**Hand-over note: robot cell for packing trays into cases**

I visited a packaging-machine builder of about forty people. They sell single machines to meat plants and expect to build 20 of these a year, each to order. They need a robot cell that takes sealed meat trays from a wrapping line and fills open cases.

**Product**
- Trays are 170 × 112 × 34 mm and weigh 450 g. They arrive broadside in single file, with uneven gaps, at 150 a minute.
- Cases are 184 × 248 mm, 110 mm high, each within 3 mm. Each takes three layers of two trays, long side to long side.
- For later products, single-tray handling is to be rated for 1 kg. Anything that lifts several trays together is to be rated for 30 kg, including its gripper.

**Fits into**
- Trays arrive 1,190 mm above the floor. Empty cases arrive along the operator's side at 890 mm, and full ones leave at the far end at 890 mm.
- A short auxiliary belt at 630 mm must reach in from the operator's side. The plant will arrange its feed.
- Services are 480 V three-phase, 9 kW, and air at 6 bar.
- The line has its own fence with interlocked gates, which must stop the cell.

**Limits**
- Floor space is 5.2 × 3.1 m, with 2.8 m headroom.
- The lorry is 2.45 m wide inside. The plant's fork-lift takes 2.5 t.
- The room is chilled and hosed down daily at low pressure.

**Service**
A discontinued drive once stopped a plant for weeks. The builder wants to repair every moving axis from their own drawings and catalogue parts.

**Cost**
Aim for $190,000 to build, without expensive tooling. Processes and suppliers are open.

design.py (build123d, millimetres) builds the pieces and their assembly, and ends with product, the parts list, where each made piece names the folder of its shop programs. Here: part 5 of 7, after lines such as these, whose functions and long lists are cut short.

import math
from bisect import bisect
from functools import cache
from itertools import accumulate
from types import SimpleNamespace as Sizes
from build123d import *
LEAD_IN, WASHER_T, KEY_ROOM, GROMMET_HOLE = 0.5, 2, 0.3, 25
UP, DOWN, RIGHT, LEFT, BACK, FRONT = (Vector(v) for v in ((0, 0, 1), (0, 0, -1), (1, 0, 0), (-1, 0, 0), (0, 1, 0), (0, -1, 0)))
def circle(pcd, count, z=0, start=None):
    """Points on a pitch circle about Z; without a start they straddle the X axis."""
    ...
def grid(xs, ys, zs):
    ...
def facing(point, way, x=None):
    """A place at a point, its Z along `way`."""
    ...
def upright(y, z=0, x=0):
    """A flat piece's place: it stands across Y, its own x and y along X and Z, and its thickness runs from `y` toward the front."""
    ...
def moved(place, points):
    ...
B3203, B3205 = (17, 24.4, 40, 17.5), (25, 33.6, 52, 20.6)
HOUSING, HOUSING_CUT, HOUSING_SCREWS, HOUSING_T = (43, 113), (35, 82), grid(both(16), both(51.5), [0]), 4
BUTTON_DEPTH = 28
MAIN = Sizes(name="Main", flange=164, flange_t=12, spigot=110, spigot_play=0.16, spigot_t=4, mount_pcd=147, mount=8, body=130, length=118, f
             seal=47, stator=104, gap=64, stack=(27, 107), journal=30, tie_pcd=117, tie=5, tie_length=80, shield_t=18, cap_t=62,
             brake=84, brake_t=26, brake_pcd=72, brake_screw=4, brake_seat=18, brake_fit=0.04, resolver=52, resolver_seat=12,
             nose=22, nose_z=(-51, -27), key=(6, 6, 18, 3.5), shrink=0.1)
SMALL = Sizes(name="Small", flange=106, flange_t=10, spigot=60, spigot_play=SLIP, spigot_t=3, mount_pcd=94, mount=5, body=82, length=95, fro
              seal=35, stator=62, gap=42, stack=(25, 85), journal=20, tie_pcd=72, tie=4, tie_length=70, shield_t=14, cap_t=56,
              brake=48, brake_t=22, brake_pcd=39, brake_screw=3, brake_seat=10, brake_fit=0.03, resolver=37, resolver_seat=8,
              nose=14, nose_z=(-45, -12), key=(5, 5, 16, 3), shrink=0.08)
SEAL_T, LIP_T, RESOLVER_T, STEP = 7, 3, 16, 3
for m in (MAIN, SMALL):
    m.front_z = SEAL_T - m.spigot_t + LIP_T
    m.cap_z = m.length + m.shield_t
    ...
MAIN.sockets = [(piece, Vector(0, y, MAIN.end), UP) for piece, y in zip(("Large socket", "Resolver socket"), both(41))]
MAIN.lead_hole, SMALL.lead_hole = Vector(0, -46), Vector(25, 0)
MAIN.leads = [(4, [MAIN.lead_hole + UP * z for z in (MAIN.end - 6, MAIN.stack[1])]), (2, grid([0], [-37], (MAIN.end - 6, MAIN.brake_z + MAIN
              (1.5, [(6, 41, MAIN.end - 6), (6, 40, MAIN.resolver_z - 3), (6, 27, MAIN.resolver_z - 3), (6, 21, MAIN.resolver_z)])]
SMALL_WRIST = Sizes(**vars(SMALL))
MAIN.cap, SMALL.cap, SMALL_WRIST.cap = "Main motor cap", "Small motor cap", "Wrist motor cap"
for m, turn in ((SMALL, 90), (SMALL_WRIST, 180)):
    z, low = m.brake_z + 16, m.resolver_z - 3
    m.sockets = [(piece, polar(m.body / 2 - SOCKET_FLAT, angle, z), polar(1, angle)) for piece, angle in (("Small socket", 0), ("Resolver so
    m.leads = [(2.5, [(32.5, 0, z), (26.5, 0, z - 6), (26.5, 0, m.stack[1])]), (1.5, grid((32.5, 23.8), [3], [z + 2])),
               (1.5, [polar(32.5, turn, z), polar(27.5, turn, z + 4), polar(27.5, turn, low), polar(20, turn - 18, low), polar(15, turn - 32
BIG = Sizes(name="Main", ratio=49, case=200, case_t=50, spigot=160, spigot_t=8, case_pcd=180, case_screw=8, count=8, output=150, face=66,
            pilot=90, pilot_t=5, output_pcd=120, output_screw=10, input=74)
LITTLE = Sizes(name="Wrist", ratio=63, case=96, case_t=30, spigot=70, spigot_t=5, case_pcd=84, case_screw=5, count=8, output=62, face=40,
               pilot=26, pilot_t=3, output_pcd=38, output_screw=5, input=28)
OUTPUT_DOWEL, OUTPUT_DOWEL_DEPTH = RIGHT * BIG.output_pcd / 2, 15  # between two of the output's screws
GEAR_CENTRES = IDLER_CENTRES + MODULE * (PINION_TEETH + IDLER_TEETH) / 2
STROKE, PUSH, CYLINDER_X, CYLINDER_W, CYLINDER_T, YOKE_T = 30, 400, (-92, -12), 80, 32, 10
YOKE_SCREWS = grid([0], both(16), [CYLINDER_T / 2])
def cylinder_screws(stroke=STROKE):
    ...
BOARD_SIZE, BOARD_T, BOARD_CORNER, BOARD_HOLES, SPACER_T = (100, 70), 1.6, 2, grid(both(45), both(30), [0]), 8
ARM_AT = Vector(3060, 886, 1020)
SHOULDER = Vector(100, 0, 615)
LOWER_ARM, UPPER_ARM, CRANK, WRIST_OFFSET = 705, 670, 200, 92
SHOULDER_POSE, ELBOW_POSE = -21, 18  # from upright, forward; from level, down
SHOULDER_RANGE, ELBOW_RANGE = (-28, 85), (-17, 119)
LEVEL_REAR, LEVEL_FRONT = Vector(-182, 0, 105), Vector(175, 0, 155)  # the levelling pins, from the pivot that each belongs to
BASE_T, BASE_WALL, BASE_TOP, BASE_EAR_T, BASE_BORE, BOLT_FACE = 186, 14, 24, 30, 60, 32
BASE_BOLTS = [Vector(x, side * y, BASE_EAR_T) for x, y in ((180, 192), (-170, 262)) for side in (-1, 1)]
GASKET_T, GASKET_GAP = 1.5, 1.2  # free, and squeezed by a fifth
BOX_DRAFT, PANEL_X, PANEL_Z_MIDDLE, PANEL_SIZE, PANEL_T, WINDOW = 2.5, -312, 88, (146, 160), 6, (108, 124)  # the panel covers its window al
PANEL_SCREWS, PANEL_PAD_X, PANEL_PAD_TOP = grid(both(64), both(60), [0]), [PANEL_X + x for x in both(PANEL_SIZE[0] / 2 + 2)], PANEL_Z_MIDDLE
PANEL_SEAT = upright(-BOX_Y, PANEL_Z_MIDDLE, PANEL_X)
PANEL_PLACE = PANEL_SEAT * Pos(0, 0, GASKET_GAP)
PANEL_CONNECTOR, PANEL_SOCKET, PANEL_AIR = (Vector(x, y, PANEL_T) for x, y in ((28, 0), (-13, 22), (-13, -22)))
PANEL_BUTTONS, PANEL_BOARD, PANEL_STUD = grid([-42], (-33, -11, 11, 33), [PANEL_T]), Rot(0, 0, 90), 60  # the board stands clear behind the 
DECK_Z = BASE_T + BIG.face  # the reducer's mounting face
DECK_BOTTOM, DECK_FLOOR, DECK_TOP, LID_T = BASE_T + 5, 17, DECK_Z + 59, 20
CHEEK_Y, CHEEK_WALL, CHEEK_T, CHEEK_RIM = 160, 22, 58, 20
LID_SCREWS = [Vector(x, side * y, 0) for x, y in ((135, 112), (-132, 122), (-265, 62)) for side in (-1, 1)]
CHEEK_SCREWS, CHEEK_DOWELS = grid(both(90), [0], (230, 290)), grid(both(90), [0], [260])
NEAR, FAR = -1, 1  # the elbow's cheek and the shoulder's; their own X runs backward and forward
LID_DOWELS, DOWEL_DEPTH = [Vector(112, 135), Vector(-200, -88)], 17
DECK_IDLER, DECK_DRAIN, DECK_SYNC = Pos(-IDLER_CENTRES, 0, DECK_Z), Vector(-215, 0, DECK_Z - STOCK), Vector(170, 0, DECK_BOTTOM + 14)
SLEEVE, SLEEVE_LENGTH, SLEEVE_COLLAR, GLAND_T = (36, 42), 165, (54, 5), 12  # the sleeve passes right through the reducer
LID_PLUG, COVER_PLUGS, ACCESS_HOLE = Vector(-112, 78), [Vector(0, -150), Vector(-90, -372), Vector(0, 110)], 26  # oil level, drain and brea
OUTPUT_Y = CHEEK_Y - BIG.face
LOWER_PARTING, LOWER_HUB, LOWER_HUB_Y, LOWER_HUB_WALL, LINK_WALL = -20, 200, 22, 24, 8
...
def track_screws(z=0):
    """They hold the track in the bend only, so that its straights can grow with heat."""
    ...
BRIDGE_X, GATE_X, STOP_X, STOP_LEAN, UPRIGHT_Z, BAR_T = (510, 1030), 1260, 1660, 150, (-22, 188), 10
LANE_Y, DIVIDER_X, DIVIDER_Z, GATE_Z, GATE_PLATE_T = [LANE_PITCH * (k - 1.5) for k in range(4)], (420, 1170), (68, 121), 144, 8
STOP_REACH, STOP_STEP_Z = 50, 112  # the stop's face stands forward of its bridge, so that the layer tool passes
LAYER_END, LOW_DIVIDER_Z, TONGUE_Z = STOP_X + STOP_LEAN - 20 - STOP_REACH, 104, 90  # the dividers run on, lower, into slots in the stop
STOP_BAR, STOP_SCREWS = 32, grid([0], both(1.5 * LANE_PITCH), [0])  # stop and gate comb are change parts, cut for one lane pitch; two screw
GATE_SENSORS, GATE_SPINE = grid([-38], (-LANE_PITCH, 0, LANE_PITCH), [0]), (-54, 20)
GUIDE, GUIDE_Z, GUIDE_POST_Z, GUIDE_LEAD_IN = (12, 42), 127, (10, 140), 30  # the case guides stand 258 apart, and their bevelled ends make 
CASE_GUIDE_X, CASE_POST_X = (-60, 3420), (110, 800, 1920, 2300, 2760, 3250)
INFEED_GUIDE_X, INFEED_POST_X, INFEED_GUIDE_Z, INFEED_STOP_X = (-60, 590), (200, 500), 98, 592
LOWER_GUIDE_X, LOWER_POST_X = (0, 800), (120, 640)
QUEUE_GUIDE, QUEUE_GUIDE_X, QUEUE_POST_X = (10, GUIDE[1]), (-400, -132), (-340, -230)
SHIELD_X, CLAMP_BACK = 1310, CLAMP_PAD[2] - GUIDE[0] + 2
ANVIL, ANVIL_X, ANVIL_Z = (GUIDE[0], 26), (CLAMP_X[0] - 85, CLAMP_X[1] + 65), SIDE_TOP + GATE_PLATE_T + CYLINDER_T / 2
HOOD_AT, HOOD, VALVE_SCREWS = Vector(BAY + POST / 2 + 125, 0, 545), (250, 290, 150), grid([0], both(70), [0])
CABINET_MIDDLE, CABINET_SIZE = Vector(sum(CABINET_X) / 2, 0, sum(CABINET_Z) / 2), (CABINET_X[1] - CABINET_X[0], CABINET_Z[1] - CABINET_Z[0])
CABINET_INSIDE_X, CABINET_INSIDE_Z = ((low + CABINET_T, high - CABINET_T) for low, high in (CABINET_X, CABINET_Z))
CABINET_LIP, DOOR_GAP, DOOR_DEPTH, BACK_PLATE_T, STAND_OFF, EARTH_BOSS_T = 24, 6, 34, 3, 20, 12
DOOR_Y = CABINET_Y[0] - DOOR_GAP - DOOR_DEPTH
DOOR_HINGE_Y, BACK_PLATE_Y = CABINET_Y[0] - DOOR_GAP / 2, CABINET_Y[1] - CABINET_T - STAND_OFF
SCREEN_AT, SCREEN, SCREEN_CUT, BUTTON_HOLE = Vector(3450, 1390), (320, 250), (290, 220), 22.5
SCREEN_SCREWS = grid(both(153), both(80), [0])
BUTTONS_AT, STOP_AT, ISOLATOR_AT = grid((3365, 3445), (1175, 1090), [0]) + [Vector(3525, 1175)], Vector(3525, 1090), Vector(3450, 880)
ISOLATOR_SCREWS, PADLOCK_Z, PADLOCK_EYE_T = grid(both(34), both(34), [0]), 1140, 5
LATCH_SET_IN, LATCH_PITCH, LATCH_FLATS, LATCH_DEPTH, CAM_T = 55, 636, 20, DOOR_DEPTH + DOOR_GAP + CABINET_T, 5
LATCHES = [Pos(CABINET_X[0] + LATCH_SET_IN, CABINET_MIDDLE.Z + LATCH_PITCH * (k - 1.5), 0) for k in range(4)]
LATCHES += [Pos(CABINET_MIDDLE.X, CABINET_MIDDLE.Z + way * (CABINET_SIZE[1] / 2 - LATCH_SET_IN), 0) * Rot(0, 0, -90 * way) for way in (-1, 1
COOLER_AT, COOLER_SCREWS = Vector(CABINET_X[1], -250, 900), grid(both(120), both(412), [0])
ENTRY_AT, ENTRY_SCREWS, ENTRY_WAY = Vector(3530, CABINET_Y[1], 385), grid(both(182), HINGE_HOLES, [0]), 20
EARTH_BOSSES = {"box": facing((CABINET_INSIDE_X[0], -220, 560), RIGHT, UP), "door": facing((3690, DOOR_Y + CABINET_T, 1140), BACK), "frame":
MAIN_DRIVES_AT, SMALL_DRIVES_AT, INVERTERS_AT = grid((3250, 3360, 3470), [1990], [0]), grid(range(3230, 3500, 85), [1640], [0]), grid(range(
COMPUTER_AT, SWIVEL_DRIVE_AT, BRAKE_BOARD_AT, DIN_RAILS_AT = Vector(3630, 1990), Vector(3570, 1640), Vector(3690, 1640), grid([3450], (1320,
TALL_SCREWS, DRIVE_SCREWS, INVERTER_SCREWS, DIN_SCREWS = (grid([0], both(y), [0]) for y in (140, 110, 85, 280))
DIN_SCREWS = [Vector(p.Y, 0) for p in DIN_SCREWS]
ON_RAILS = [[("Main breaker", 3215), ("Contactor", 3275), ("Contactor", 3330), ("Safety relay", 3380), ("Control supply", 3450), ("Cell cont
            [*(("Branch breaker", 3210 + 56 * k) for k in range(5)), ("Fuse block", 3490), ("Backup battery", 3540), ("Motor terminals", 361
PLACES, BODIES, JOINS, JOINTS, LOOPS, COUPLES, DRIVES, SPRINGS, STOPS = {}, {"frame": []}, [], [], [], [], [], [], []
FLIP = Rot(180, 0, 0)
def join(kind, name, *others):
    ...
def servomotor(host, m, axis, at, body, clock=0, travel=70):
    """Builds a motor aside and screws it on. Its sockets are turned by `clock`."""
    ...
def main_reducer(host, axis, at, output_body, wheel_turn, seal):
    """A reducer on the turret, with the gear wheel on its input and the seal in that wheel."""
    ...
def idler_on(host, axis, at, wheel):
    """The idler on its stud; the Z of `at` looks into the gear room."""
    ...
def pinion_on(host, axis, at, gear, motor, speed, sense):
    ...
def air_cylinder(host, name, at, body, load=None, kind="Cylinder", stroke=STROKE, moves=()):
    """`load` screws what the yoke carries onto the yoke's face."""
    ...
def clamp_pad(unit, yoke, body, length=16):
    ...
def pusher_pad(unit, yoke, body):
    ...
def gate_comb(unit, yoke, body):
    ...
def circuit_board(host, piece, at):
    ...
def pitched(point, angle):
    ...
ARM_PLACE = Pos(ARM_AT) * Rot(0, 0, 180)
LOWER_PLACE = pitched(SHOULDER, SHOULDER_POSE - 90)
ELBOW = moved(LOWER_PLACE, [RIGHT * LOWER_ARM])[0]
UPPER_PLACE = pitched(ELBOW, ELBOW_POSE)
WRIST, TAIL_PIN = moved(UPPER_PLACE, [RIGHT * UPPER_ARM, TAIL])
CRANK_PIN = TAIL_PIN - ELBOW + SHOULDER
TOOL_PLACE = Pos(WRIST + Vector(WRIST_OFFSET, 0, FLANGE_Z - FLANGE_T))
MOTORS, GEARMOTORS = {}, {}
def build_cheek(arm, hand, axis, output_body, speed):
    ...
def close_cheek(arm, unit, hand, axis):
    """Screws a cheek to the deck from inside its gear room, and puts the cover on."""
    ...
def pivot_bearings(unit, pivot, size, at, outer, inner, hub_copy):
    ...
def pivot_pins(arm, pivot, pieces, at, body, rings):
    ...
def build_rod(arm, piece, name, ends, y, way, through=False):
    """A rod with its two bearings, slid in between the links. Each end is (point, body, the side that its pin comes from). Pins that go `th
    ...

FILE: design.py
def build_arm(cell):
    arm = cell.group("arm", ARM_PLACE, "turret")
    arm.joint("arm base", "frame", "turret", (0, 0, DECK_Z), UP, range=[-180, 180])
    # The two ranges hang together, as on any parallelogram arm: the controller keeps the angle between the arms within 40 to 135 degrees
    arm.joint("shoulder", "turret", "lower arm", SHOULDER + FRONT * OUTPUT_Y, BACK, range=[a - SHOULDER_POSE for a in SHOULDER_RANGE], after={"elbow": 15})
    arm.joint("elbow", "turret", "crank", SHOULDER + BACK * OUTPUT_Y, BACK, range=[a - ELBOW_POSE for a in ELBOW_RANGE], after={"shoulder": 67})
    arm.joint("elbow pivot", "lower arm", "upper arm", ELBOW, BACK)
    arm.joint("rocker pivot", "lower arm", "rocker", ELBOW + BACK * (ROCKER_Y - ROCKER_T / 2), BACK)
    arm.joint("wrist pivot", "upper arm", "wrist housing", WRIST, BACK)
    arm.joint("wrist", "wrist housing", "layer tool", TOOL_PLACE.position, UP, range=[-300, 300])

    # First axis
    deck = arm.put("Deck")
    arm.put("Drain plug", facing(DECK_DRAIN + UP * 10, DOWN), travel=12)
    wheel = main_reducer(arm, "arm base", facing((0, 0, DECK_Z), DOWN), "frame", 0, "Sleeve seal")
    gear = idler_on(arm, "arm base", DECK_IDLER, wheel)
    for p in LID_DOWELS:
        arm.put("Dowel", Pos(p + UP * (DECK_TOP - DOWEL_DEPTH)), travel=20, press=deck)
    lid, on_lid = arm.group("deck lid"), Pos(0, 0, DECK_TOP + LID_T)
    at, lid_copy = on_lid * Pos(-GEAR_CENTRES, 0, 0) * Rot(0, 0, 180), lid.put("Deck lid", Pos(0, 0, DECK_TOP))
    MOTORS["arm base"] = servomotor(lid, MAIN, "arm base", at, "turret")
    pinion_on(lid, "arm base", at, gear, MOTORS["arm base"], 153, 1)
    lid.put("Breather", on_lid * Pos(LID_PLUG), travel=12)
    arm.take(lid, UP, 100)
    arm.screws(8, 35, on_lid, LID_SCREWS)
    sleeve = arm.put("Cable sleeve", on_lid, travel=SLEEVE_LENGTH + 5, glue=lid_copy)
    arm.put("Harness gland", on_lid, travel=10, press=sleeve)
    arm.put("Arm base", Location(), DOWN, body="frame")
    arm.screws(BIG.output_screw, 40, facing((0, 0, BASE_T - BASE_TOP + 2), DOWN), circle(BIG.output_pcd, BIG.count), body="frame", strong=True)
    panel, behind = arm.group("connector panel", PANEL_PLACE, "frame"), PANEL_BOARD * FLIP
    panel.put("Connector panel")
    panel.put("Signal socket", Pos(PANEL_SOCKET), travel=15)
    panel.put("Air fitting", Pos(PANEL_AIR), travel=10)
    panel.together([("Release button", Pos(p)) for p in PANEL_BUTTONS], UP, BUTTON_DEPTH + 2)
    panel.put("Arm plug", Pos(PANEL_CONNECTOR), travel=20, clamp=panel.mount("Connector housing", Pos(PANEL_CONNECTOR), HOUSING_SCREWS, 4, 10, HOUSING_T))
    panel.together([("Board stud", behind * Pos(p)) for p in BOARD_HOLES], DOWN, 10)
    panel.mount("Measurement board", behind * Pos(0, 0, PANEL_STUD), BOARD_HOLES, 3, 8, BOARD_T, 20)
    arm.put("Panel gasket", PANEL_SEAT, travel=10, body="frame")
    arm.take(panel, PANEL_PLACE.z_axis.direction, 100)
    arm.screws(5, 16, PANEL_PLACE, PANEL_SCREWS, PANEL_T, "frame")
    for way in (FRONT, BACK):
        for p in CHEEK_DOWELS:
            arm.put("Dowel", facing(p + way * (CHEEK_Y - DOWEL_DEPTH), way), travel=20, press=deck)

    # Shoulder and lower arm
    far = build_cheek(arm, FAR, "shoulder", "lower arm", 175)
    arm.take(far, FRONT, 30)
    close_cheek(arm, far, FAR, "shoulder")
    PLACES["Main reducer output"][-1] = arm.frame * LOWER_PLACE * facing(FRONT * CHEEK_Y, BACK)
    arm.put("Dowel", LOWER_PLACE * facing(OUTPUT_DOWEL + FRONT * (OUTPUT_Y + OUTPUT_DOWEL_DEPTH), BACK), travel=20, body="lower arm", press="Main reducer output-2")
    lower = arm.put("Lower arm", LOWER_PLACE, BACK, 30, "lower arm")
    # At 50 kN a screw the washers press 130 MPa into the casting, and friction alone carries 3,600 N m.
    arm.hard_screws(BIG.output_screw, 45, LOWER_PLACE * facing(BACK * (LOWER_HUB_WALL - 2 - OUTPUT_Y), BACK), circle(BIG.output_pcd, BIG.count), "lower arm")
    hatch = LOWER_PLACE * facing(BACK * LOWER_HUB_Y, BACK)
    arm.put("Hatch gasket", hatch, travel=10, body="lower arm")
    cover = arm.mount("Hub cover", hatch * Pos(0, 0, GASKET_GAP), circle(HATCH_PCD, 4), 5, 16, HATCH_T, body="lower arm")
    arm.put("Hub gland", hatch * Pos(0, 0, GASKET_GAP + HATCH_T), travel=12, body="lower arm", snap=cover)
    arm.put("Neck plug", LOWER_PLACE * facing(RIGHT * (LOWER_ARM - ELBOW_PIVOT.depth + 2), RIGHT), travel=25, body="lower arm", press=lower)
    arm.put("Elbow gland", LOWER_PLACE * facing(LINE_EXIT, FRONT), travel=15, body="lower arm", press=lower)

    # Upper arm
    upper = arm.group("upper arm", body="upper arm")
    link = upper.put("Upper arm", UPPER_PLACE)
    rings = pivot_bearings(upper, ELBOW_PIVOT, "32008", UPPER_PLACE, "upper arm", "lower arm", link)
    arm.take(upper, LOWER_PLACE.x_axis.direction, 150)
    pin = pivot_pins(arm, ELBOW_PIVOT, ("Elbow pin", "Rocker pin"), LOWER_PLACE * Pos(LOWER_ARM, 0, 0), "lower arm", rings)
    arm.put("Elbow gland", UPPER_PLACE * facing(LINE_ENTRY, FRONT), travel=15, body="upper arm", press=link)
    rocker = arm.group("rocker", facing(ELBOW + BACK * ROCKER_Y, FRONT), "rocker")
    rocker_copy = rocker.put("Rocker")
    outer, inner = rocker.bearing("3205", Pos(0, 0, LIP_T), "rocker", "lower arm")
    rocker.mount("Rocker cap", Pos(0, 0, ROCKER_T), ROCKER_CAP_SCREWS, 5, 16, ROCKER_CAP_T)
    join("press", outer, rocker_copy)
    join("press", inner, pin)
    arm.take(rocker, FRONT, 30)
    arm.mount("Shaft washer", facing(ELBOW + BACK * (ROCKER_Y - LIP_T - B3205[3]), FRONT), [(0, 0, 0)], 6, 12, WASHER_T, body="lower arm")

    # Wrist
    wrist, axis = arm.group("wrist", Pos(WRIST), "wrist housing"), RIGHT * WRIST_OFFSET
    rings = pivot_bearings(wrist, WRIST_PIVOT, "32005", Location(), "wrist housing", "upper arm", wrist.put("Wrist housing"))
    under = facing(axis + UP * WRIST_REDUCER_Z, DOWN)
    _, output, shaft = wrist.together([("Wrist reducer case", under), ("Wrist reducer output", under, "layer tool"), ("Wrist reducer input", under, "wrist rotor")], DOWN, 50)
    wrist.screws(LITTLE.case_screw, 40, under, circle(LITTLE.case_pcd, LITTLE.count, LITTLE.case_t), strong=True)
    MOTORS["wrist"] = motor = servomotor(wrist, SMALL_WRIST, "wrist", Pos(axis + UP * WRIST_MOTOR_Z), "wrist housing", 90, 50)
    COUPLES.append({"follows": "wrist rotor", "drive": "wrist", "ratio": -LITTLE.ratio, "between": [shaft, output], "unit": True})
    DRIVES.append({"joint": "wrist", "by": [motor.stator, motor.magnets], "rated": 78, "peak": 190, "speed": 342, "brake": True})
    wrist.mount("Tool flange", facing(axis + UP * FLANGE_Z, DOWN), circle(LITTLE.output_pcd, LITTLE.count), LITTLE.output_screw, 25, FLANGE_T - FLANGE_SUNK, body="layer tool", strong=True)
    arm.take(wrist, UPPER_PLACE.x_axis.direction, 100)
    pivot_pins(arm, WRIST_PIVOT, ("Wrist pin", "Wrist pin"), UPPER_PLACE * Pos(UPPER_ARM, 0, 0), "upper arm", rings)

    # Levelling rods
    build_rod(arm, "Long rod", "lower level rod", [(SHOULDER + LEVEL_REAR, "turret", BACK), (ELBOW + LEVEL_REAR, "rocker", FRONT)], PIN_LENGTH / 2 - CHEEK_Y, LEFT)
    build_rod(arm, "Short rod", "upper level rod", [(ELBOW + LEVEL_FRONT, "rocker", BACK), (WRIST + LEVEL_FRONT, "wrist housing", FRONT)], ROCKER_Y + PIN_LENGTH / 2, UP)

    # Elbow drive, crank and its rod
    near = build_cheek(arm, NEAR, "elbow", "crank", 153)
    crank_at = facing(SHOULDER + BACK * OUTPUT_Y, FRONT, (CRANK_PIN - SHOULDER).normalized())
    PLACES["Main reducer output"][-1] = arm.frame * crank_at * Pos(0, 0, -BIG.face)
    near.mount("Crank", near.frame.inverse() * arm.frame * crank_at, circle(BIG.output_pcd, BIG.count), BIG.output_screw, 35, CRANK_T - 11, body="crank", strong=True)
    arm.take(near, BACK, 220)
    close_cheek(arm, near, NEAR, "elbow")
    build_rod(arm, "Long rod", "crank rod", [(CRANK_PIN, "crank", FRONT), (TAIL_PIN, "upper arm", BACK)], TAIL_Y + PIN_LENGTH / 2, Vector(-1, 0, 0.6), through=True)

    # Layer tool
    tool = arm.group("layer tool", TOOL_PLACE, "layer tool")
    box = tool.put("Tool box")
    for places, points in (([at for _, at in TOOL_VALVES], EJECTOR_SCREWS), (TOOL_SLIDES, cylinder_screws())):
        for at in places:
            tool.weld_nuts(box, at, points, TOOL_T)
    tool.put("Tool pin", Pos(DOWN * (TOOL_T + ADAPTER_T) - FLANGE_PIN), travel=TOOL_PIN_LENGTH, press=tool.put("Tool spigot", way=DOWN, travel=20))
    tool.put("Grommet", Pos(TOOL_CABLE_HOLE), travel=12, snap=box)
    for piece, at in TOOL_VALVES:
        tool.mount(piece, at, EJECTOR_SCREWS, 5, 40, EJECTOR[2])
    for k, at in enumerate(TOOL_SLIDES, 1):
        air_cylinder(tool, f"gap {k}", at, "layer tool")
    arm.take(tool, DOWN, 20)
    arm.screws(8, 25, TOOL_PLACE * facing((0, 0, -TOOL_T), DOWN), FLANGE_SCREWS, ADAPTER_T, body="layer tool")
    for k, at in enumerate(TOOL_SLIDES, 1):
        slide = arm.group(f"cup slide {k}", TOOL_PLACE * at, f"gap {k}")
        under = Pos(CUP_PLATE_X, 0, -CARRIER_Z - TOOL_T)
        slide.weld_nuts(slide.put("Cup carrier"), under, CUP_PLATE_SCREWS, TOOL_T)
        slide.put("Cup plate", under)
        slide.washed_screws(5, 30, under, CUP_PLATE_SCREWS, CUP_PLATE_T)
        slide.together([("Cup stem", under * Pos(p + UP * CUP_PLATE_T) * FLIP) for p in TOOL_CUPS], UP, STEM_THREAD + 2)
        lift = slide.washers(10, under * FLIP, TOOL_CUPS, 0, travel=20)
        slide.together([("Stem nut", under * FLIP * Pos(p + UP * lift)) for p in TOOL_CUPS], DOWN, 20)
        slide.together([("Suction cup", under * Pos(p + UP * (CUP_PLATE_T + CUP_STEM)) * FLIP) for p in TOOL_CUPS], UP, 12)
        arm.take(slide, DOWN, 140)
        arm.screws(6, 12, TOOL_PLACE * at * facing((TOOL_T, 0, CYLINDER_T / 2), RIGHT, BACK), [(p.Y, 0) for p in YOKE_SCREWS], body=f"gap {k}")
    cell.take(arm, UP, 1500)
    for bolt in BASE_BOLTS:
        cell.screws(16, 50, ARM_PLACE, [bolt], cell.washers(16, ARM_PLACE, [bolt], 0), room=5, strong=True)


def delta_angles(plate_at):
    """The three arms' angles below level that put the moving plate at a point of the cell."""
    angles = []
    for third in THIRDS:
        q = moved((DELTA_PLACE * third).inverse(), [Vector(plate_at)])[0] + RIGHT * (PLATE_RADIUS - DELTA_RADIUS)
        angles.append(math.degrees(math.atan2(-q.Z, q.X) - math.acos((q.length ** 2 + DELTA_ARM ** 2 - DELTA_ROD ** 2) / (2 * DELTA_ARM * math.hypot(q.X, q.Z)))))
    return angles


PLATE_PLACE = Pos(DELTA_POSE) * Rot(0, 0, DELTA_TURN)
DELTA_ARMS = [DELTA_PLACE * third * pitched(RIGHT * DELTA_RADIUS, angle) for third, angle in zip(THIRDS, delta_angles(DELTA_POSE))]


def rod_place(k, way):
    """A rod's own frame: the upper ball is its origin, X runs to the lower ball and Z outward."""
    upper, lower = (moved(place, [RIGHT * reach + way * BALL_Y])[0] for place, reach in ((DELTA_ARMS[k - 1], DELTA_ARM), (PLATE_PLACE * THIRDS[k - 1], PLATE_RADIUS)))
    along, outward = (lower - upper).normalized(), DELTA_ARMS[k - 1].y_axis.direction * way.Y
    return facing(upper, outward - along * outward.dot(along), along)


ROD_SIDES, ROD_ENDS = {"a": FRONT, "b": BACK}, (Location(), Pos(DELTA_ROD, 0, 0) * Rot(0, 0, 180))


def ball_joints(unit, at, k, end, cups):
    """Screws in the two studs at one end of a pair of rods."""
    for side, way in ROD_SIDES.items():
        stud, cup = at * facing(way * BALL_Y, way), unit.frame.inverse() * rod_place(k, way) * ROD_ENDS[end]
        cups[k, side, end] = unit.together([("Ball stud", stud), ("Ball cup", cup, f"rod {k}{side}")], stud.z_axis.direction, 15)[1]

def build_delta(cell):
    delta, cups, outputs = cell.group("delta robot"), {}, []
    head, top = delta.group("delta head", DELTA_PLACE), Pos(0, 0, HEAD_Z + HEAD_T)
    head.put("Delta base plate", Pos(0, 0, HEAD_Z))
    for k, third in enumerate(THIRDS, 1):
        name, at = f"delta {k}", third * Pos(DELTA_RADIUS, 0, 0)
        output_at = DELTA_PLACE.inverse() * DELTA_ARMS[k - 1] * facing(BACK * GEARBOX_FACE, FRONT)
        _, output, shaft = head.together([("Delta gearbox case", at), ("Delta gearbox output", output_at, name), ("Delta gearbox input", at * Pos(0, GEARBOX_Y, 0), f"{name} rotor")], DOWN, 20)
        head.screws(8, 30, at * facing((0, GEARBOX_Y, HEAD_Z - 14), DOWN), GEARBOX_SCREWS)
        outputs.append((output, DELTA_PLACE * output_at))
        # An arm reaches the ends of its range only together with the other two
        head.joint(name, "frame", name, at.position, at.y_axis.direction, range=[a - delta_angles(DELTA_POSE)[k - 1] for a in DELTA_RANGE])
        MOTORS[name] = motor = servomotor(head, SMALL, name, at * top * Pos(0, GEARBOX_Y, 0), "frame", 180, 50)
        COUPLES.append({"follows": f"{name} rotor", "drive": name, "ratio": DELTA_RATIO, "between": [shaft, output], "unit": True})
        DRIVES.append({"joint": name, "by": [motor.stator, motor.magnets], "rated": 65, "peak": 190, "speed": 700, "brake": True})
    head.put("Cable gland", facing(SWIVEL_HOLE + UP * HEAD_Z, DOWN), travel=10)
    head.put("Bowl gasket", Pos(0, 0, HEAD_Z - GASKET_T), DOWN, 170)
    head.put("Delta bowl", Location(), DOWN, 170)
    head.put("Drain vent", facing(UP * BOWL_Z, DOWN), travel=10)
    head.together([("Release button", facing(p, DOWN)) for p in DELTA_BUTTONS], DOWN, BUTTON_DEPTH + 2)
    head.screws(8, 35, top, thrice([BOWL_SCREW]))
    circuit_board(head, "Measurement board", top)  # the same board as in the arm; its fourth input is spare here
    head.put("Lid gasket", top, travel=170)
    head.put("Delta lid", top, travel=170)
    head.screws(8, 35, Pos(0, 0, HEAD_Z) * FLIP, moved(FLIP, thrice([LID_SCREW])))
    head.put("Hatch gasket", top * Pos(0, 0, DELTA_LID_T), travel=10)
    hatch = top * Pos(0, 0, DELTA_LID_T + GASKET_GAP)
    head.mount("Delta hatch", hatch, circle(HATCH_PCD, 4), 5, 16, DELTA_HATCH_T)
    head.together([(piece, hatch * Pos(p)) for piece, p in zip(("Signal socket", "Small socket"), DELTA_SOCKETS)], UP, 15)
    head.put("Delta plug", hatch * DELTA_CONNECTOR, travel=20, clamp=head.mount("Connector housing", hatch * DELTA_CONNECTOR, HOUSING_SCREWS, 4, 10, HOUSING_T))
    for third in THIRDS:
        head.mount("Delta mount", third * MOUNT_AT * top, MOUNT_SCREWS, 10, 80, MOUNT_SIZE[2] - 20)
    delta.take(head, UP, 0)

    # Upper arms
    for k, (place, (output, output_at)) in enumerate(zip(DELTA_ARMS, outputs), 1):
        delta.put("Small dowel", output_at * Pos(HUB_DOWEL + DOWN * HUB_DOWEL_DEPTH), travel=30, body=f"delta {k}", press=output)
        unit = delta.group(f"delta arm {k}", place, f"delta {k}")
        hub_copy = unit.put("Delta hub", facing((0, 0, 0), BACK))
        unit.put("Hub seal", facing(BACK * V_RING_Y, FRONT), BACK, 30, press=hub_copy)
        tube = unit.put("Arm tube", facing(RIGHT * ARM_TUBE_X[0], RIGHT), glue=hub_copy)
        unit.put("Delta elbow", facing(RIGHT * DELTA_ARM, BACK), RIGHT, glue=tube)
        ball_joints(unit, Pos(DELTA_ARM, 0, 0), k, 0, cups)
        delta.take(unit, -place.y_axis.direction, 30)
        # At 16 kN a screw the washers press 200 MPa into the hub, and friction alone carries 245 N m.
        delta.hard_screws(6, 70, place * facing(BACK * (HUB_SUNK - HUB_WIDTH / 2), FRONT), circle(GEARBOX_PCD, 6), f"delta {k}")
    cell.take_by(delta, DOWN * 160, BACK * 1500)
    cell.screws(16, 200, Location(), HANGERS, HANGER_LENGTH)

    # Moving plate with the fourth axis and the picker
    moving, on_top = cell.group("moving plate", PLATE_PLACE, "moving plate"), Pos(0, 0, MOVING_T / 2)
    moving.put("Moving plate")
    for k, third in enumerate(THIRDS, 1):
        ball_joints(moving, third * Pos(PLATE_RADIUS, 0, 0), k, 1, cups)
    parts = moving.together([("Swivel case", on_top), ("Swivel output", on_top * Rot(0, 0, 120), "picker")], UP, 45)
    moving.screws(4, 12, on_top, circle(SWIVEL_PCD, 3, 4, 0))
    DRIVES.append({"joint": "delta rotation", "by": parts, "rated": 0.75, "peak": 1.8, "speed": 1200})
    moving.put("Air fitting", on_top * Pos(0, 0, SWIVEL_T), travel=10)
    under = Rot(0, 0, 120) * Pos(0, 0, SWIVEL_Z) * FLIP
    picker = moving.group("picker", under, "picker")
    picker.put("Picker plate")
    for way in (LEFT, RIGHT):
        picker.put("Bore plug", facing(way * (PICKER_END - 6) + UP * PICKER_BORE_Z, way), travel=12)
    picker.together([("Suction cup", Pos(p + UP * PICKER_T) * FLIP) for p in PICKER_CUPS], UP, 12)
    picker.put("Picker seal", Pos(0, 0, O_RING_SEAT / 2), DOWN, 10)
    moving.take(picker, DOWN, 20)
    moving.screws(4, 25, under, SWIVEL_SCREWS, PICKER_T, "picker")
    cell.take(moving, UP, 100)

    # Rods, which springs pull onto their balls
    for k, place in enumerate(DELTA_ARMS, 1):
        for side, way in ROD_SIDES.items():
            name, outward = f"rod {k}{side}", place.y_axis.direction * way.Y
            rod = cell.group(name, rod_place(k, way), name)
            tube = rod.put("Rod tube", facing((ROD_SOCKET[0], 0, ROD_END_T / 2), RIGHT))
            for end, at in enumerate(ROD_ENDS):
                rod.put("Rod end", at, -at.x_axis.direction, 35, glue=tube, press=cups[k, side, end])
                rod.put("Spring anchor", at * Pos(ANCHOR_X, 0, 0) * FLIP, travel=10)
            cell.take(rod, rod.frame.z_axis.direction, 250 if name == "rod 1b" else 30)
            upper, lower = (rod.point(at.position) for at in ROD_ENDS)
            cell.joint(f"{name} ball", f"delta {k}", name, upper, outward, "ball")
            if name == "rod 1a":
                cell.joint("plate ball", name, "moving plate", lower, outward, "ball")
            else:
                cell.loop([name, "moving plate"], lower, outward, type="ball")
        for at in ROD_ENDS:
            a, b = (moved(rod_place(k, way) * at, [Vector(ANCHOR_X, 0, -ANCHOR_EYE)])[0] for way in ROD_SIDES.values())
            spring = cell.put("Rod spring", facing(a, (b - a).normalized()), (rod.frame * at).x_axis.direction, 30, f"rod {k}a")
            SPRINGS.append({"copy": spring, "from": [f"rod {k}a", list(a)], "to": [f"rod {k}b", list(b)]})
    moving.joint("delta rotation", "moving plate", "picker", (0, 0, 0), UP)


def along_x(x, y, z, turn=0):
    """A tube's place: its length along +X, its width along +Y."""
    return facing((x, y, z), RIGHT, BACK) * Rot(0, 0, turn)


def along_y(x, y, z):
    return facing((x, y, z), BACK, RIGHT)


def foot_under(unit, leg_copy, at, piece="Foot plate"):
    unit.put(piece, at * Pos(0, 0, POST_Z[0] - FOOT_PLATE_T), DOWN, 20, weld=leg_copy)
    return unit.frame * at


def build_frame(cell):
    """TIG welded throughout. Frame, conveyors and cabinet are too long for the bath: their seams are pickled and passivated with paste."""
    frame, half, feet = cell.group("frame"), POST / 2, []
    rows = {0: [(0, "Front post", "Bay rail"), (BAY, "Front post", "Front rail"), (CABINET_POST_X, "Cabinet post", "Cabinet rail"), (LENGTH, "End post", None)],
            DEPTH: [(0, "Hinge post", "Bay rail"), (BAY, "Rear post", "Rear rail"), (LENGTH, "Rear end post", None)]}
    posts, rails, ties, beams, crosses = {}, {}, {}, {}, {}
    for y, row in rows.items():
        last = []
        for x, piece, rail in row:
            if y and x == 0:
                for at in (0, BAY, LENGTH):
                    ties[at] = frame.put("Post tie", along_y(at, half, LOW_Z + CROSS_H / 2), weld=posts[at, 0])
                    beams[at] = frame.put("Top beam" if at else "Camera beam", along_y(at, half, POST_Z[1] - BEAM_H / 2), weld=posts[at, 0])
            posts[x, y] = frame.put(piece, Pos(x, y, POST_Z[0]), BACK if y else RIGHT, 120, weld=last + ([ties[x], beams[x]] if y else []))
            frame.put("Post cap", Pos(x, y, POST_Z[1]), weld=posts[x, y])
            feet.append(foot_under(frame, posts[x, y], Pos(x, y, 0)))
            last = [frame.put(rail, along_x(x + half, y, z, 45), weld=posts[x, y]) for z in (LOW_Z, TOP_Z)] if rail else []
            rails[x, y] = last
    for x in CROSS_X:
        spans = [rails[max(px for px, py in rails if py == y and px < x), y][0] for y in rows]
        crosses[x] = frame.put("Cross rail", Pos(x, DEPTH / 2, LOW_Z + CROSS_H / 2), weld=spans)
    for y in rows:
        for x, way in ((0, RIGHT), (BAY, LEFT)):
            for z, rise, rail in ((LOW_Z, UP, 0), (TOP_Z, DOWN, 1)):
                at = facing(Vector(x, y, z) + way * half + rise * RAIL_TIP, way.cross(rise), way) * Pos(0, 0, -GUSSET_T / 2)
                frame.put("Gusset", at, way + rise, weld=[posts[x, y], rails[0, y][rail]])
    bearers = [frame.put("Bearer", along_x(half, y, BEARER_Z + CROSS_H / 2), UP, weld=[beams[0], beams[BAY]]) for y in BEARER_Y]
    frame.put("Delta hanger", Pos(HANGERS[0]), travel=170, weld=bearers[0])
    for p in HANGERS[1:]:
        x = p.X + math.copysign((HANGER + HANGER_ARM[0]) / 2, p.X - DELTA_AT.X) + HANGER_ARM[0] / 2
        frame.put("Delta hanger", Pos(p), travel=170, weld=frame.put("Hanger arm", facing((x, BEARER_Y[1] - half, BEARER_Z), LEFT, FRONT), UP, weld=bearers[1]))
    sills = [frame.put("Low sill", along_x(LOW_SILL_X[0], SILL_Y, LOW_Z - SLIM / 2), FRONT, weld=[posts[0, 0], posts[BAY, 0]]),
             frame.put("Top sill", along_x(TOP_SILL_X[0], SILL_Y, TOP_Z - SLIM / 2), FRONT, weld=posts[BAY, 0])]
    for x in SLIM_POST_X:
        frame.put("Slim post", Pos(x, SILL_Y, LOW_Z), FRONT, weld=sills)
    mullion = frame.put("Rear mullion", Pos(REAR_POST_X, DEPTH - MULLION_SET_IN, LOW_Z), FRONT, weld=rails[BAY, DEPTH])
    for z in STILE_SCREW_Z[3:]:
        frame.put("Mullion stud", facing((REAR_POST_X, DEPTH + half - MULLION_STUD, z), BACK), weld=mullion)
    for x in PANEL_LUG_X:
        for z, turn, rail in zip((LOW_Z + LUG_ROOT, TOP_Z - LUG_ROOT), (0, 180), rails[BAY, DEPTH]):
            frame.put("Panel lug", upright(DEPTH + half, z, x) * Rot(0, 0, turn), BACK, weld=rail)
    mullions = [frame.put("End mullion", Pos(LENGTH, y, FLOOR_Z), RIGHT, 80, weld=[ties[LENGTH], beams[LENGTH]]) for y in END_POST_Y]
    frame.put("End wall", facing((LENGTH, 0, 0), RIGHT, BACK), weld=[mullions[1], posts[LENGTH, DEPTH], ties[LENGTH]])

    # The arm's table
    table_rails = []
    for y in TABLE_Y:
        legs = [frame.put("Table leg", Pos(x, y, FLOOR_Z), weld=crosses[x]) for x in TABLE_X]
        table_rails.append(frame.put("Table rail", along_x(TABLE_RAIL_X[0], y, TABLE_RAIL_Z), UP, weld=legs))
    for x in TABLE_X:
        frame.put("Table tie", along_y(x + 70, TABLE_Y[0] + TABLE_TUBE / 2, TABLE_RAIL_Z), UP, 90, weld=table_rails)
        feet.append(foot_under(frame, frame.put("Table stub", Pos(x, ARM_AT.Y, POST_Z[0]), DOWN, 20, weld=crosses[x]), Pos(x, ARM_AT.Y, 0)))
    frame.put("Table top", ARM_PLACE * Pos(0, 0, -TABLE_T), weld=table_rails)

    # Stands for the conveyors
    infeed_legs = []
    for y in INFEED_TABLE_LEGS[1]:
        infeed_legs.append(frame.put("Infeed table leg", Pos(INFEED_TABLE_LEGS[0][1], y, FLOOR_Z), weld=ties[0]))
    infeed_table = frame.put("Infeed table", Pos(INFEED_TABLE_AT), travel=120, weld=infeed_legs)
    for y in INFEED_TABLE_LEGS[1]:
        at = Pos(INFEED_TABLE_LEGS[0][0], y, 0)
        feet.append(foot_under(frame, frame.put("Infeed floor leg", at * Pos(0, 0, POST_Z[0]), DOWN, 20, weld=infeed_table), at, "Leg plate"))
    frame.put("Pusher shelf", PUSHER_PLACE * Pos(0, 0, -GATE_PLATE_T), weld=frame.put("Pusher leg", Pos(0, PUSHER_PLACE.position.Y, FLOOR_Z), weld=ties[0]))
    stringers = {side: frame.put("Stringer", along_x(BAY + half, LAYER.at.position.Y + side * (outer_y(LAYER) + LEG / 2), LOW_Z + CROSS_H / 2), UP, weld=[ties[BAY], crosses[CROSS_X[2]]]) for side in (-1, 1)}
    for c in (INFEED, LAYER, CASE):
        for x in c.legs:
            for side in (-1, 1):
                floor = infeed_table if c is INFEED else crosses.get(round(c.at.position.X + x), stringers[side])
                z = (INFEED_TABLE_AT.Z if c is INFEED else FLOOR_Z) - c.at.position.Z
                frame.put(f"{c.name} leg", c.at * Pos(x, side * outer_y(c), z) * Rot(0, 0, 90 - 90 * side) * Pos(-LEG / 2 - 3, 0, 0), weld=floor)
    for at in LOWER.saddles + CURVE.saddles:
        frame.put("Saddle", at, weld=crosses[round(at.position.X)])
    frame.put("Valve hood", upright(HOOD_AT.Y, HOOD_AT.Z, HOOD_AT.X), RIGHT, weld=posts[BAY, 0])
    earth_point(frame, EARTH_BOSSES["frame"], posts[LENGTH, 0])
    cell.take(frame, UP, 0)
    return feet


def level(cell, feet):
    for at in feet:
        foot = cell.group(f"foot {len(PLACES.get('Lock nut', []))}", Pos(at.position.X, at.position.Y, 0))
        foot.put("Levelling foot")
        foot.put("Lock nut", Pos(0, 0, POST_Z[0] - FOOT_PLATE_T - 18), travel=80)
        cell.take(foot, DOWN, 62)


def sideways(point, side):
    """On a conveyor's side: Z outward, Y up."""
    return facing(point, BACK * side, LEFT * side)


def weld_pads(unit, c, sides, drive_at):
    """The tapped pads under the bearings and the geared motor."""
    for at in (Location(), drive_at):
        for side in (-1, 1):
            piece = "Gearmotor pad" if (side == c.side if at is drive_at else c.take_up == JACK_TRAVEL) else "Bearing pad"
            for p in BEARING_SCREWS:
                unit.put(piece, at * sideways(BACK * side * outer_y(c), side) * Pos(p), travel=10, weld=sides[side])


def build_roller(unit, c, at, driven):
    """A welded drum roller, or the chain's pair of sprockets, slid into its slots, with its bearings or its gearmotor."""
    name = f"{c.name.lower()} {'drive' if driven else 'idler'}"
    roller, large = unit.group(name, at * sideways((0, 0, 0), c.side), name), c.roller > 120
    shaft = roller.put(f"{c.size} {'drive' if driven else 'idler'} shaft")
    if c is CURVE:
        drum_copy, _ = (roller.put("Chain sprocket", facing(way * SPROCKET_Y, way), travel=200, weld=shaft) for way in (UP, DOWN))
    else:
        discs = [roller.put("Large drum disc" if large else "Drum disc", facing(way * (drum_end(c) - DISC_T - 3), way), travel=130, weld=shaft) for way in (UP, DOWN)]
        drum_copy = roller.put("Large drum" if large else f"{c.size} drum", travel=c.width + 140, weld=discs)
    unit.take(roller, at.x_axis.direction * (1 if driven else -1), NOSE + c.roller / 2)
    for side in (-1, 1):
        place = at * sideways(BACK * side * (outer_y(c) + PAD_T), side)
        if driven and side == c.side:
            unit.put("Shaft key", place * Pos(SHAFT / 2 - SHAFT_KEY[3], 0, SHAFT_KEY_Z), place.x_axis.direction, 10, name, press=shaft)
            parts = unit.together([("Gearmotor", place), ("Gearmotor output", place, name)], place.z_axis.direction, 95)
            unit.screws(8, 20, place, GEARMOTOR_SCREWS, 10)
            GEARMOTORS[c.name] = unit.frame * place
            DRIVES.append({"joint": name, "by": parts, "rated": 40, "peak": 80, "speed": 420})
            continue
        if c.take_up == JACK_TRAVEL and not driven:
            place *= Rot(0, 0, 90 + 90 * side)
            unit.together([("Take up frame", place), ("Take up insert", place, name)], place.z_axis.direction, 40)
            unit.screws(8, 20, place, GEARMOTOR_SCREWS, 10)
        else:
            unit.together([("Bearing flange", place), ("Bearing insert", place, name)], place.z_axis.direction, 40)
            unit.washed_screws(10, 25, place, BEARING_SCREWS, FLANGE_EAR_T)
        unit.put("Set screw", place * facing(SET_SCREW_AT, RIGHT), travel=10, body=name)
    unit.joint(name, "frame", name, at.position, at.y_axis.direction)
    return drum_copy


def close_belt(unit, c, sides, piece, drive_at):
    """A belt is welded endless where it lies, and the chain is pinned shut there: "wound" is the nearest word"""
    weld_pads(unit, c, sides, drive_at)
    if c is CURVE:
        under_track = Pos(0, 0, c.roller / 2 - TRACK_T)
        unit.put("Chain track", under_track, travel=100)
        unit.together([("Track stand off", under_track * facing(p, DOWN)) for p in track_screws(-SHEET_T)], DOWN, 14)
        over_slats = Pos(0, 0, -c.roller / 2)
        unit.put("Return track", over_slats, DOWN, c.at.position.Z)
        unit.screws(6, 20, over_slats * FLIP, moved(FLIP, track_screws()), -RETURN_SUNK)
    drums = [build_roller(unit, c, drive_at, True), build_roller(unit, c, Location(), False)]
    belt_copy = unit.copy(piece, Location())
    unit.steps.append({"put": [belt_copy], "in_place": "wound"})
    COUPLES.append({"follows": f"{c.name.lower()} idler", "drive": f"{c.name.lower()} drive", "between": drums[::-1], "ratio": 1, "belt": belt_copy})


def outside(c, side, x=0, z=0):
    """The place of a flat piece that lies on the outside of a side plate."""
    return upright(side * outer_y(c) + SIDE_T * (side > 0), z, x)


def weld_conveyor(cell, c):
    unit = cell.group(f"{c.name.lower()} conveyor", c.at)
    sides = {-1: unit.put(f"{c.name} side", upright(-inner_y(c)))}
    between = [unit.put(f"{c.name} bed", Pos(x, 0, 0), BACK, weld=sides[-1]) for x in bed_sections(c)[0]]
    count = max(2, round(c.length / 700))
    for k in range(count):
        between.append(unit.put(f"{c.size} return bar", facing((160 + k * (c.length - 320) / (count - 1), 0, -(c.roller + RETURN_BAR) / 2 - BELT_T - 0.5), BACK), weld=sides[-1]))
    sides[1] = unit.put(f"{c.name} side", upright(outer_y(c)), BACK, weld=between)
    return unit, sides


def guide_posts(unit, c, sides, piece, xs, which=(-1, 1), along=Location()):
    for side in which:
        for x in xs:
            unit.put(piece, along * outside(c, side, x), along.y_axis.direction * side, weld=sides[side])


def guides(unit, c, piece, fixed, sliding, z, which=(-1, 1), along=Location(), length=18):
    for side in which:
        at = along * sideways((0, side * (outer_y(c) + SIDE_T), z), side)
        unit.put(piece, along * facing((0, side * outer_y(c), z), FRONT * side, RIGHT), UP)
        unit.washed_screws(6, length, at, [(-side * x, 0) for x in fixed], 0)
        if sliding:
            unit.together([("Guide screw", at * Pos(-side * x, 0, 0)) for x in sliding], at.z_axis.direction, 16)


def set_on_legs(cell, unit, c):
    cell.take_by(unit, UP * 600, BACK * 80, LEFT * (c.at.position.X + c.length + 900))
    for side in (-1, 1):
        for x in c.legs:
            cell.screws(6, 12, c.at * sideways(BACK * side * (outer_y(c) + LEG_WALL), side), [(-side * x, z) for z in LEG_HOLES_Z], room=110 if c is CASE and side > 0 else 2)


def saddle_feet(unit, c, stands):
    for at in c.saddles:
        for side, stand in stands.items():
            unit.put("Saddle foot", unit.frame.inverse() * at * Rot(0, 0, 90 + 90 * side) * Pos(0, 0, SADDLE_T), DOWN, 20, weld=stand)


def bolt_down(cell, c):
    for at in c.saddles:
        for p in SADDLE_SCREWS:
            cell.washed_screws(8, 20, at, [p], SADDLE_T + SIDE_T, room=20)


PUSHER_PLACE = CURVE.at * TRANSFER * Pos(-PUSHER_BACK, 0, GATE_PLATE_T)
GATE_PLACE = facing((GATE_X - GATE_PLATE_T, 0, GATE_Z), LEFT, DOWN)


def gate_sensors():
    return moved(GATE_PLACE * facing((0, 0, CYLINDER_T / 2), RIGHT, UP), GATE_SENSORS)


def build_conveyors(cell):
    # Lower conveyor
    unit, sides = weld_conveyor(cell, LOWER)
    guide_posts(unit, LOWER, sides, "Guide post", LOWER_POST_X, [-1])
    unit.put("Nose frame", facing((-NOSE, 0, -345), LEFT, FRONT), weld=list(sides.values()))
    saddle_feet(unit, LOWER, sides)
    close_belt(unit, LOWER, sides, "Lower belt", Pos(LOWER.length, 0, 0))
    guides(unit, LOWER, "Lower guide", LOWER_POST_X[:1], LOWER_POST_X[1:], GUIDE_Z, [-1])
    cell.take(unit, UP, 150)
    bolt_down(cell, LOWER)

    # Case conveyor with its guides, clamps, sensors and air supply
    c = CASE
    unit, sides = weld_conveyor(cell, c)
    guide_posts(unit, c, sides, "Guide post", CASE_POST_X)
    guide_posts(unit, c, sides, "Sensor shield", [SHIELD_X])
    guide_posts(unit, c, sides, "Anvil plate", [0], [1])
    clamps = [Pos(x, -CLAMP_BACK - outer_y(c), SIDE_TOP + GATE_PLATE_T) * Rot(0, 0, 90) for x in CLAMP_X]
    for at in clamps:
        unit.put("Clamp shelf", at * Pos(0, 0, -GATE_PLATE_T), weld=sides[-1])
    close_belt(unit, c, sides, "Case belt", Pos(c.length, 0, 0))
    for k, at in enumerate(clamps, 1):
        air_cylinder(unit, f"case clamp {k}", at, "frame", clamp_pad)
    guides(unit, c, "Clamp anvil", CLAMP_X[:1], CLAMP_X[1:], ANVIL_Z, [1])
    guides(unit, c, "Case guide", [SHIELD_X], CASE_POST_X, GUIDE_Z)
    for x in EYE_X:
        unit.mount("Photo eye", upright(-outer_y(c), EYE_Z, x), EYE_SCREWS, 5, 10, 5)
    unit.mount("Air regulator", upright(-outer_y(c), REGULATOR_Z, REGULATOR_X), REGULATOR_SCREWS, 5, 10, 4)
    set_on_legs(cell, unit, c)

    # Curved chain conveyor
    c, feet = CURVE, []
    unit, floor, track_z = cell.group("curved conveyor", c.at), -c.at.position.Z, c.roller / 2 - TRACK_T
    sides = {1: unit.put("Curve inner side")}
    between = [unit.put("Curve bed", Pos(0, 0, track_z - SHEET_T), weld=sides[1])]
    stands, inner_stand = [Pos(150, 0, 0), Pos(CURVE_CORNER.X - 40, 0, 0), on_bend(90) * Pos(40, 0, 0)], Pos(c.run, CURVE_STAND_Y - c.at.position.Y, 0) * Rot(0, 0, 90)
    for at in (*stands, on_bend(90) * Pos(430, 0, 0), inner_stand):
        between.append(unit.put("Narrow return bar", at * facing((0, 0, -(c.roller + RETURN_BAR) / 2 - BELT_T - 0.5), BACK), DOWN, weld=sides[1]))
    sides[-1] = unit.put("Curve outer side", way=Vector(1, -1, 0), weld=between)
    for at in stands:
        places = [at * Pos(0, side * (outer_y(c) + TUBE_LEG / 2), floor) for side in (-1, 1)]
        legs = [unit.put("Curve leg", place * Pos(0, 0, POST_Z[0]), DOWN, 150, weld=sides[side]) for side, place in zip((-1, 1), places)]
        unit.put("Curve leg tie", at * along_y(0, -outer_y(c), floor + LOW_Z), at.x_axis.direction, weld=legs)
        feet += [foot_under(unit, leg_copy, place, "Leg plate") for leg_copy, place in zip(legs, places)]
    on_feet = floor + FLOOR_Z + SADDLE_T + SIDE_T
    saddle_feet(unit, c, {side: unit.put("Curve short leg", inner_stand * Pos(0, side * (outer_y(c) - TUBE_LEG / 2), on_feet), DOWN, 150, weld=sides[side]) for side in (-1, 1)})
    at = on_bend(30) * Pos(0, -outer_y(c) - TUBE_LEG / 2, floor)
    feet.append(foot_under(unit, unit.put("Curve leg", at * Pos(0, 0, POST_Z[0]), DOWN, 150, weld=sides[-1]), at, "Leg plate"))
    for at, side in ((Pos(CURVE_CORNER.X - 100, 0, 0), -1), (on_bend(46), -1), (on_bend(90) * Pos(280, 0, 0), 1), (on_bend(90) * Pos(580, 0, 0), 1)):
        unit.put("Guide bracket", at * Rot(0, 0, 180 * (side > 0)) * outside(c, -1, 0, -5), UP, weld=sides[side])
    queue = TRANSFER * Pos(0, 0, -c.roller / 2) * Rot(0, 0, 90)
    guide_posts(unit, c, sides, "Short guide post", QUEUE_POST_X, along=queue)
    stop_at = TRANSFER * facing(BACK * CASE_STOP_Y, BACK, LEFT)
    unit.put("Case stop", stop_at, UP, weld=list(sides.values()))
    unit.put("Dead plate", TRANSFER, travel=80, weld=sides[-1])
    close_belt(unit, c, sides, "Curve chain", CURVE_DRIVE)
    guides(unit, c, "Queue guide", QUEUE_POST_X, [], INFEED_GUIDE_Z, along=queue, length=16)
    unit.put("Barrel sensor", stop_at * Pos(0, CASE_STOP_T / 2, SIDE_T), travel=10)
    cell.take_by(unit, UP * 740, RIGHT * 30, FRONT * 1600)
    bolt_down(cell, c)
    air_cylinder(cell, "case pusher", PUSHER_PLACE, "frame", pusher_pad, "Pusher", PUSH)

    # Product infeed
    unit, sides = weld_conveyor(cell, INFEED)
    guide_posts(unit, INFEED, sides, "Short guide post", INFEED_POST_X)
    unit.put("Infeed stop", facing((INFEED_STOP_X, 0, SIDE_TOP), RIGHT, BACK), UP, weld=list(sides.values()))
    close_belt(unit, INFEED, sides, "Infeed belt", Pos(INFEED.length, 0, 0))
    guides(unit, INFEED, "Infeed guide", INFEED_POST_X, [], INFEED_GUIDE_Z)
    set_on_legs(cell, unit, INFEED)

    # Layer conveyor with its lanes, gate and stop
    c = LAYER
    unit, sides = weld_conveyor(cell, c)
    pair = lambda piece, x: [unit.put(piece, outside(c, side, x), BACK * side, weld=sides[side]) for side in (-1, 1)]
    for x in BRIDGE_X:
        unit.put("Bridge bar", Pos(x, 0, UPRIGHT_Z[1] - BAR_T), weld=pair("Bridge upright", x))
    unit.put("Gate plate", facing((GATE_X, 0, GATE_Z), LEFT, FRONT), UP, 100, weld=pair("Bridge upright", GATE_X))
    stop_bar = Pos(STOP_X + STOP_LEAN, 0, UPRIGHT_Z[1] - BAR_T)
    unit.put("Stop bar", stop_bar, weld=pair("Stop arm", STOP_X))
    close_belt(unit, c, sides, "Layer belt", Pos(c.length, 0, 0))
    for k, y in enumerate(LANE_Y, 1):
        lane = unit.group(f"lane {k}", Pos(0, y, 0))
        divider = lane.put("Lane divider", upright(SHEET_T / 2))
        for x in BRIDGE_X:
            lane.put("Lane hanger", Pos(x, 0, DIVIDER_Z[1]), weld=divider)
        unit.take(lane, LEFT, 60)
        unit.together([("Clamp lever", Pos(x, y, UPRIGHT_Z[1]) * Rot(0, 0, turn)) for x, turn in zip(BRIDGE_X, (-30, 150))], UP, 30)
    unit.put("Layer stop", Pos(LAYER_END + STOP_REACH, 0, 0), travel=130)
    unit.washed_screws(8, 20, stop_bar, STOP_SCREWS, BAR_T + SHEET_T)
    air_cylinder(unit, "layer gate", GATE_PLACE, "frame", gate_comb, moves=(LEFT * 163, UP * 160))
    unit.together([("Barrel sensor", Pos(p), "layer gate") for p in gate_sensors()], UP, 10)
    unit.mount("Sensor box", upright(-outer_y(c), SENSOR_BOX_AT.Y, SENSOR_BOX_AT.X), SENSOR_BOX_SCREWS, 5, 40, 34)
    set_on_legs(cell, unit, c)
    return feet


def hang_door(cell, door, name, places, wall, moves, **words):
    """Hinges go on the door first, by screws from behind; then the door is offered up and the fixed leaves are screwed on."""
    for at in places:
        local = door.frame.inverse() * at
        door.together([("Hinge leaf", local, "frame"), ("Hinge wing", local)], -local.y_axis.direction, 20)
        door.washed_screws(5, 2 * math.ceil((wall + HINGE_T) / 2), local * facing((HINGE_REACH, wall, 0), BACK, UP), [(z, 0) for z in HINGE_HOLES], 0, room=40)
    cell.take_by(door, *moves)
    for at in places:
        cell.screws(5, 16, at * facing((-HINGE_REACH, -HINGE_T, 0), FRONT, UP), [(z, 0) for z in HINGE_HOLES])
    cell.joint(name, "frame", name, moved(places[0], [HINGE_AXIS])[0], -places[0].z_axis.direction, range=[0, 180], **words)


def earth_point(unit, at, sheet, way=None, travel=10):
    """A welded boss, and the screw that clamps an earth wire's lug to it."""
    at = unit.frame.inverse() * at
    unit.put("Earth boss", at, way, travel, weld=sheet)
    unit.washed_screws(6, 12, at, [(0, 0, 0)], EARTH_BOSS_T)

def build_cabinet(cell):
    for post_copy, x in zip(("Cabinet post-1", "End post-1"), CABINET_BOLT_X):
        cell.rivet_nuts(10, post_copy, upright(CABINET_Y[1]), grid([x], CABINET_BOLT_Z, [0]))
    box = cell.group("cabinet box")
    back = box.put("Cabinet back", upright(CABINET_Y[1]))
    walls = [box.put(piece, facing(RIGHT * x, RIGHT, BACK), way, weld=back) for piece, x, way in (("Cabinet latch wall", CABINET_X[0], LEFT), ("Cabinet hinge wall", CABINET_INSIDE_X[1], RIGHT))]
    earth_point(box, EARTH_BOSSES["box"], walls[0], FRONT, 330)
    ends = [box.put("Cabinet end", Pos(0, 0, z), way, weld=[back, *walls]) for z, way in ((CABINET_Z[0], DOWN), (CABINET_INSIDE_Z[1], UP))]
    lips = [box.put("Cabinet side lip", upright(CABINET_Y[0] + CABINET_T, 0, x), weld=wall) for x, wall in zip((CABINET_INSIDE_X[0], CABINET_INSIDE_X[1] - CABINET_LIP), walls)]
    lips += [box.put("Cabinet end lip", upright(CABINET_Y[0] + CABINET_T, z), weld=end) for z, end in zip((CABINET_INSIDE_Z[0], CABINET_INSIDE_Z[1] - CABINET_LIP), ends)]
    box.put("Padlock eye", upright(CABINET_Y[0] + PADLOCK_EYE_T, PADLOCK_Z, CABINET_X[0]), LEFT, weld=walls[0])
    for p in ENTRY_SCREWS[::2]:
        box.put("Short nut bar", facing(ENTRY_AT + Vector(p.X, -CABINET_T, 0), FRONT, UP), travel=10, weld=back)
    for p in COOLER_SCREWS[:2]:
        box.put("Cooler nut bar", facing((CABINET_INSIDE_X[1], COOLER_AT.Y, COOLER_AT.Z + p.Y), LEFT, BACK), travel=40, weld=walls[1])
    for z in HINGE_Z:
        box.put("Short nut bar", facing((CABINET_INSIDE_X[1], DOOR_HINGE_Y + HINGE_REACH, z), LEFT, UP), travel=30, weld=walls[1])
    box.mount("Cable entry", facing(ENTRY_AT, BACK), ENTRY_SCREWS, 5, 20, 12)
    box.mount("Cabinet cooler", facing(COOLER_AT, RIGHT), COOLER_SCREWS, 5, 12, 4)
    cell.take(box, FRONT, 100)
    bolts, face = grid(CABINET_BOLT_X, CABINET_BOLT_Z, [0]), upright(BACK_PLATE_Y - BACK_PLATE_T)
    cell.together([("Stand off", upright(BACK_PLATE_Y + STAND_OFF) * Pos(p)) for p in bolts], FRONT, 470)
    gear = cell.group("back plate", face)
    sheet = gear.put("Back plate", Pos(0, 0, -BACK_PLATE_T))
    for piece, places, screws in (("Main drive", MAIN_DRIVES_AT, TALL_SCREWS), ("Motion computer", [COMPUTER_AT], TALL_SCREWS), ("Small drive", SMALL_DRIVES_AT, DRIVE_SCREWS),
                                  ("Swivel drive", [SWIVEL_DRIVE_AT], DRIVE_SCREWS), ("Inverter", INVERTERS_AT, INVERTER_SCREWS), ("Main switch", [ISOLATOR_AT], BOX_SCREWS)):
        points = [at + p for at in places for p in screws]
        gear.rivet_nuts(5, sheet, Location(), points)
        gear.together([(piece, Pos(at)) for at in places], UP, 30)
        gear.screws(5, 12, Location(), points, 4)
    for at, row in zip(DIN_RAILS_AT, ON_RAILS):
        gear.rivet_nuts(5, sheet, Pos(at), DIN_SCREWS)
        rail = gear.mount("Din rail", Pos(at), DIN_SCREWS, 5, 10, 1)
        for piece, x in row:
            gear.put(piece, Pos(x, at.Y, 7.5), RIGHT, at.X + 400 - x, clamp=rail)
    circuit_board(gear, "Brake board", Pos(BRAKE_BOARD_AT))
    cell.take(gear, FRONT, 470)
    cell.screws(10, 16, face, bolts)
    cell.put("Door seal", upright(CABINET_Y[0]), glue=lips)

    door = cell.group("cabinet door", upright(DOOR_Y), "cabinet door")
    skin = door.put("Cabinet door", Pos(CABINET_MIDDLE.X, CABINET_MIDDLE.Z, 0))
    for x, z in zip(*((low, high - CABINET_LIP) for low, high in (CABINET_INSIDE_X, CABINET_INSIDE_Z))):
        door.put("Cabinet side lip", Pos(x, 0, -DOOR_DEPTH), DOWN, weld=skin)
        door.put("Cabinet end lip", Pos(0, z, -DOOR_DEPTH), DOWN, weld=skin)
    earth_point(door, EARTH_BOSSES["door"], skin)
    door.put("Padlock eye", Pos(CABINET_X[0], PADLOCK_Z, -DOOR_DEPTH), LEFT, weld=skin)
    nut_behind = lambda at: door.put("Panel nut", at * Pos(0, 0, -CABINET_T) * FLIP, travel=60)
    join("glue", *door.together([("Screen case", Pos(SCREEN_AT)), ("Screen glass", Pos(SCREEN_AT + UP * 7))], UP, 60))
    door.screws(4, 10, Pos(SCREEN_AT) * FLIP, SCREEN_SCREWS, CABINET_T)
    door.put("Isolator", Pos(ISOLATOR_AT))
    door.screws(4, 10, Pos(ISOLATOR_AT) * FLIP, ISOLATOR_SCREWS, CABINET_T)
    door.put("Stop collar", Pos(STOP_AT))
    for piece, at, lift in [*(("Push button", at, 0) for at in BUTTONS_AT), ("Stop button", STOP_AT, 2)]:
        door.put(piece, Pos(at + UP * lift))
        nut_behind(Pos(at))
    latches = []
    for k, at in enumerate(LATCHES, 1):
        name = f"latch {k}"
        parts = door.together([("Latch body", at), ("Latch spindle", at, name)], UP, 50)
        nut_behind(at)
        cam = at * Pos(0, 0, -LATCH_DEPTH) * FLIP
        door.put("Latch cam", cam, travel=10, body=name)
        door.washed_screws(6, 12, cam, [(0, 0, 0)], CAM_T, name)
        latches.append((name, at.position, parts))
    hinges = [facing((CABINET_X[1], DOOR_HINGE_Y, z), DOWN, FRONT) for z in HINGE_Z]
    hang_door(cell, door, "cabinet door", hinges, CABINET_T, [FRONT * 200], after={name: 90 for name, _, _ in latches})
    for name, at, parts in latches:
        door.joint(name, "cabinet door", name, at, UP, holds_by=parts)  # it turns 90 degrees between stops inside its body
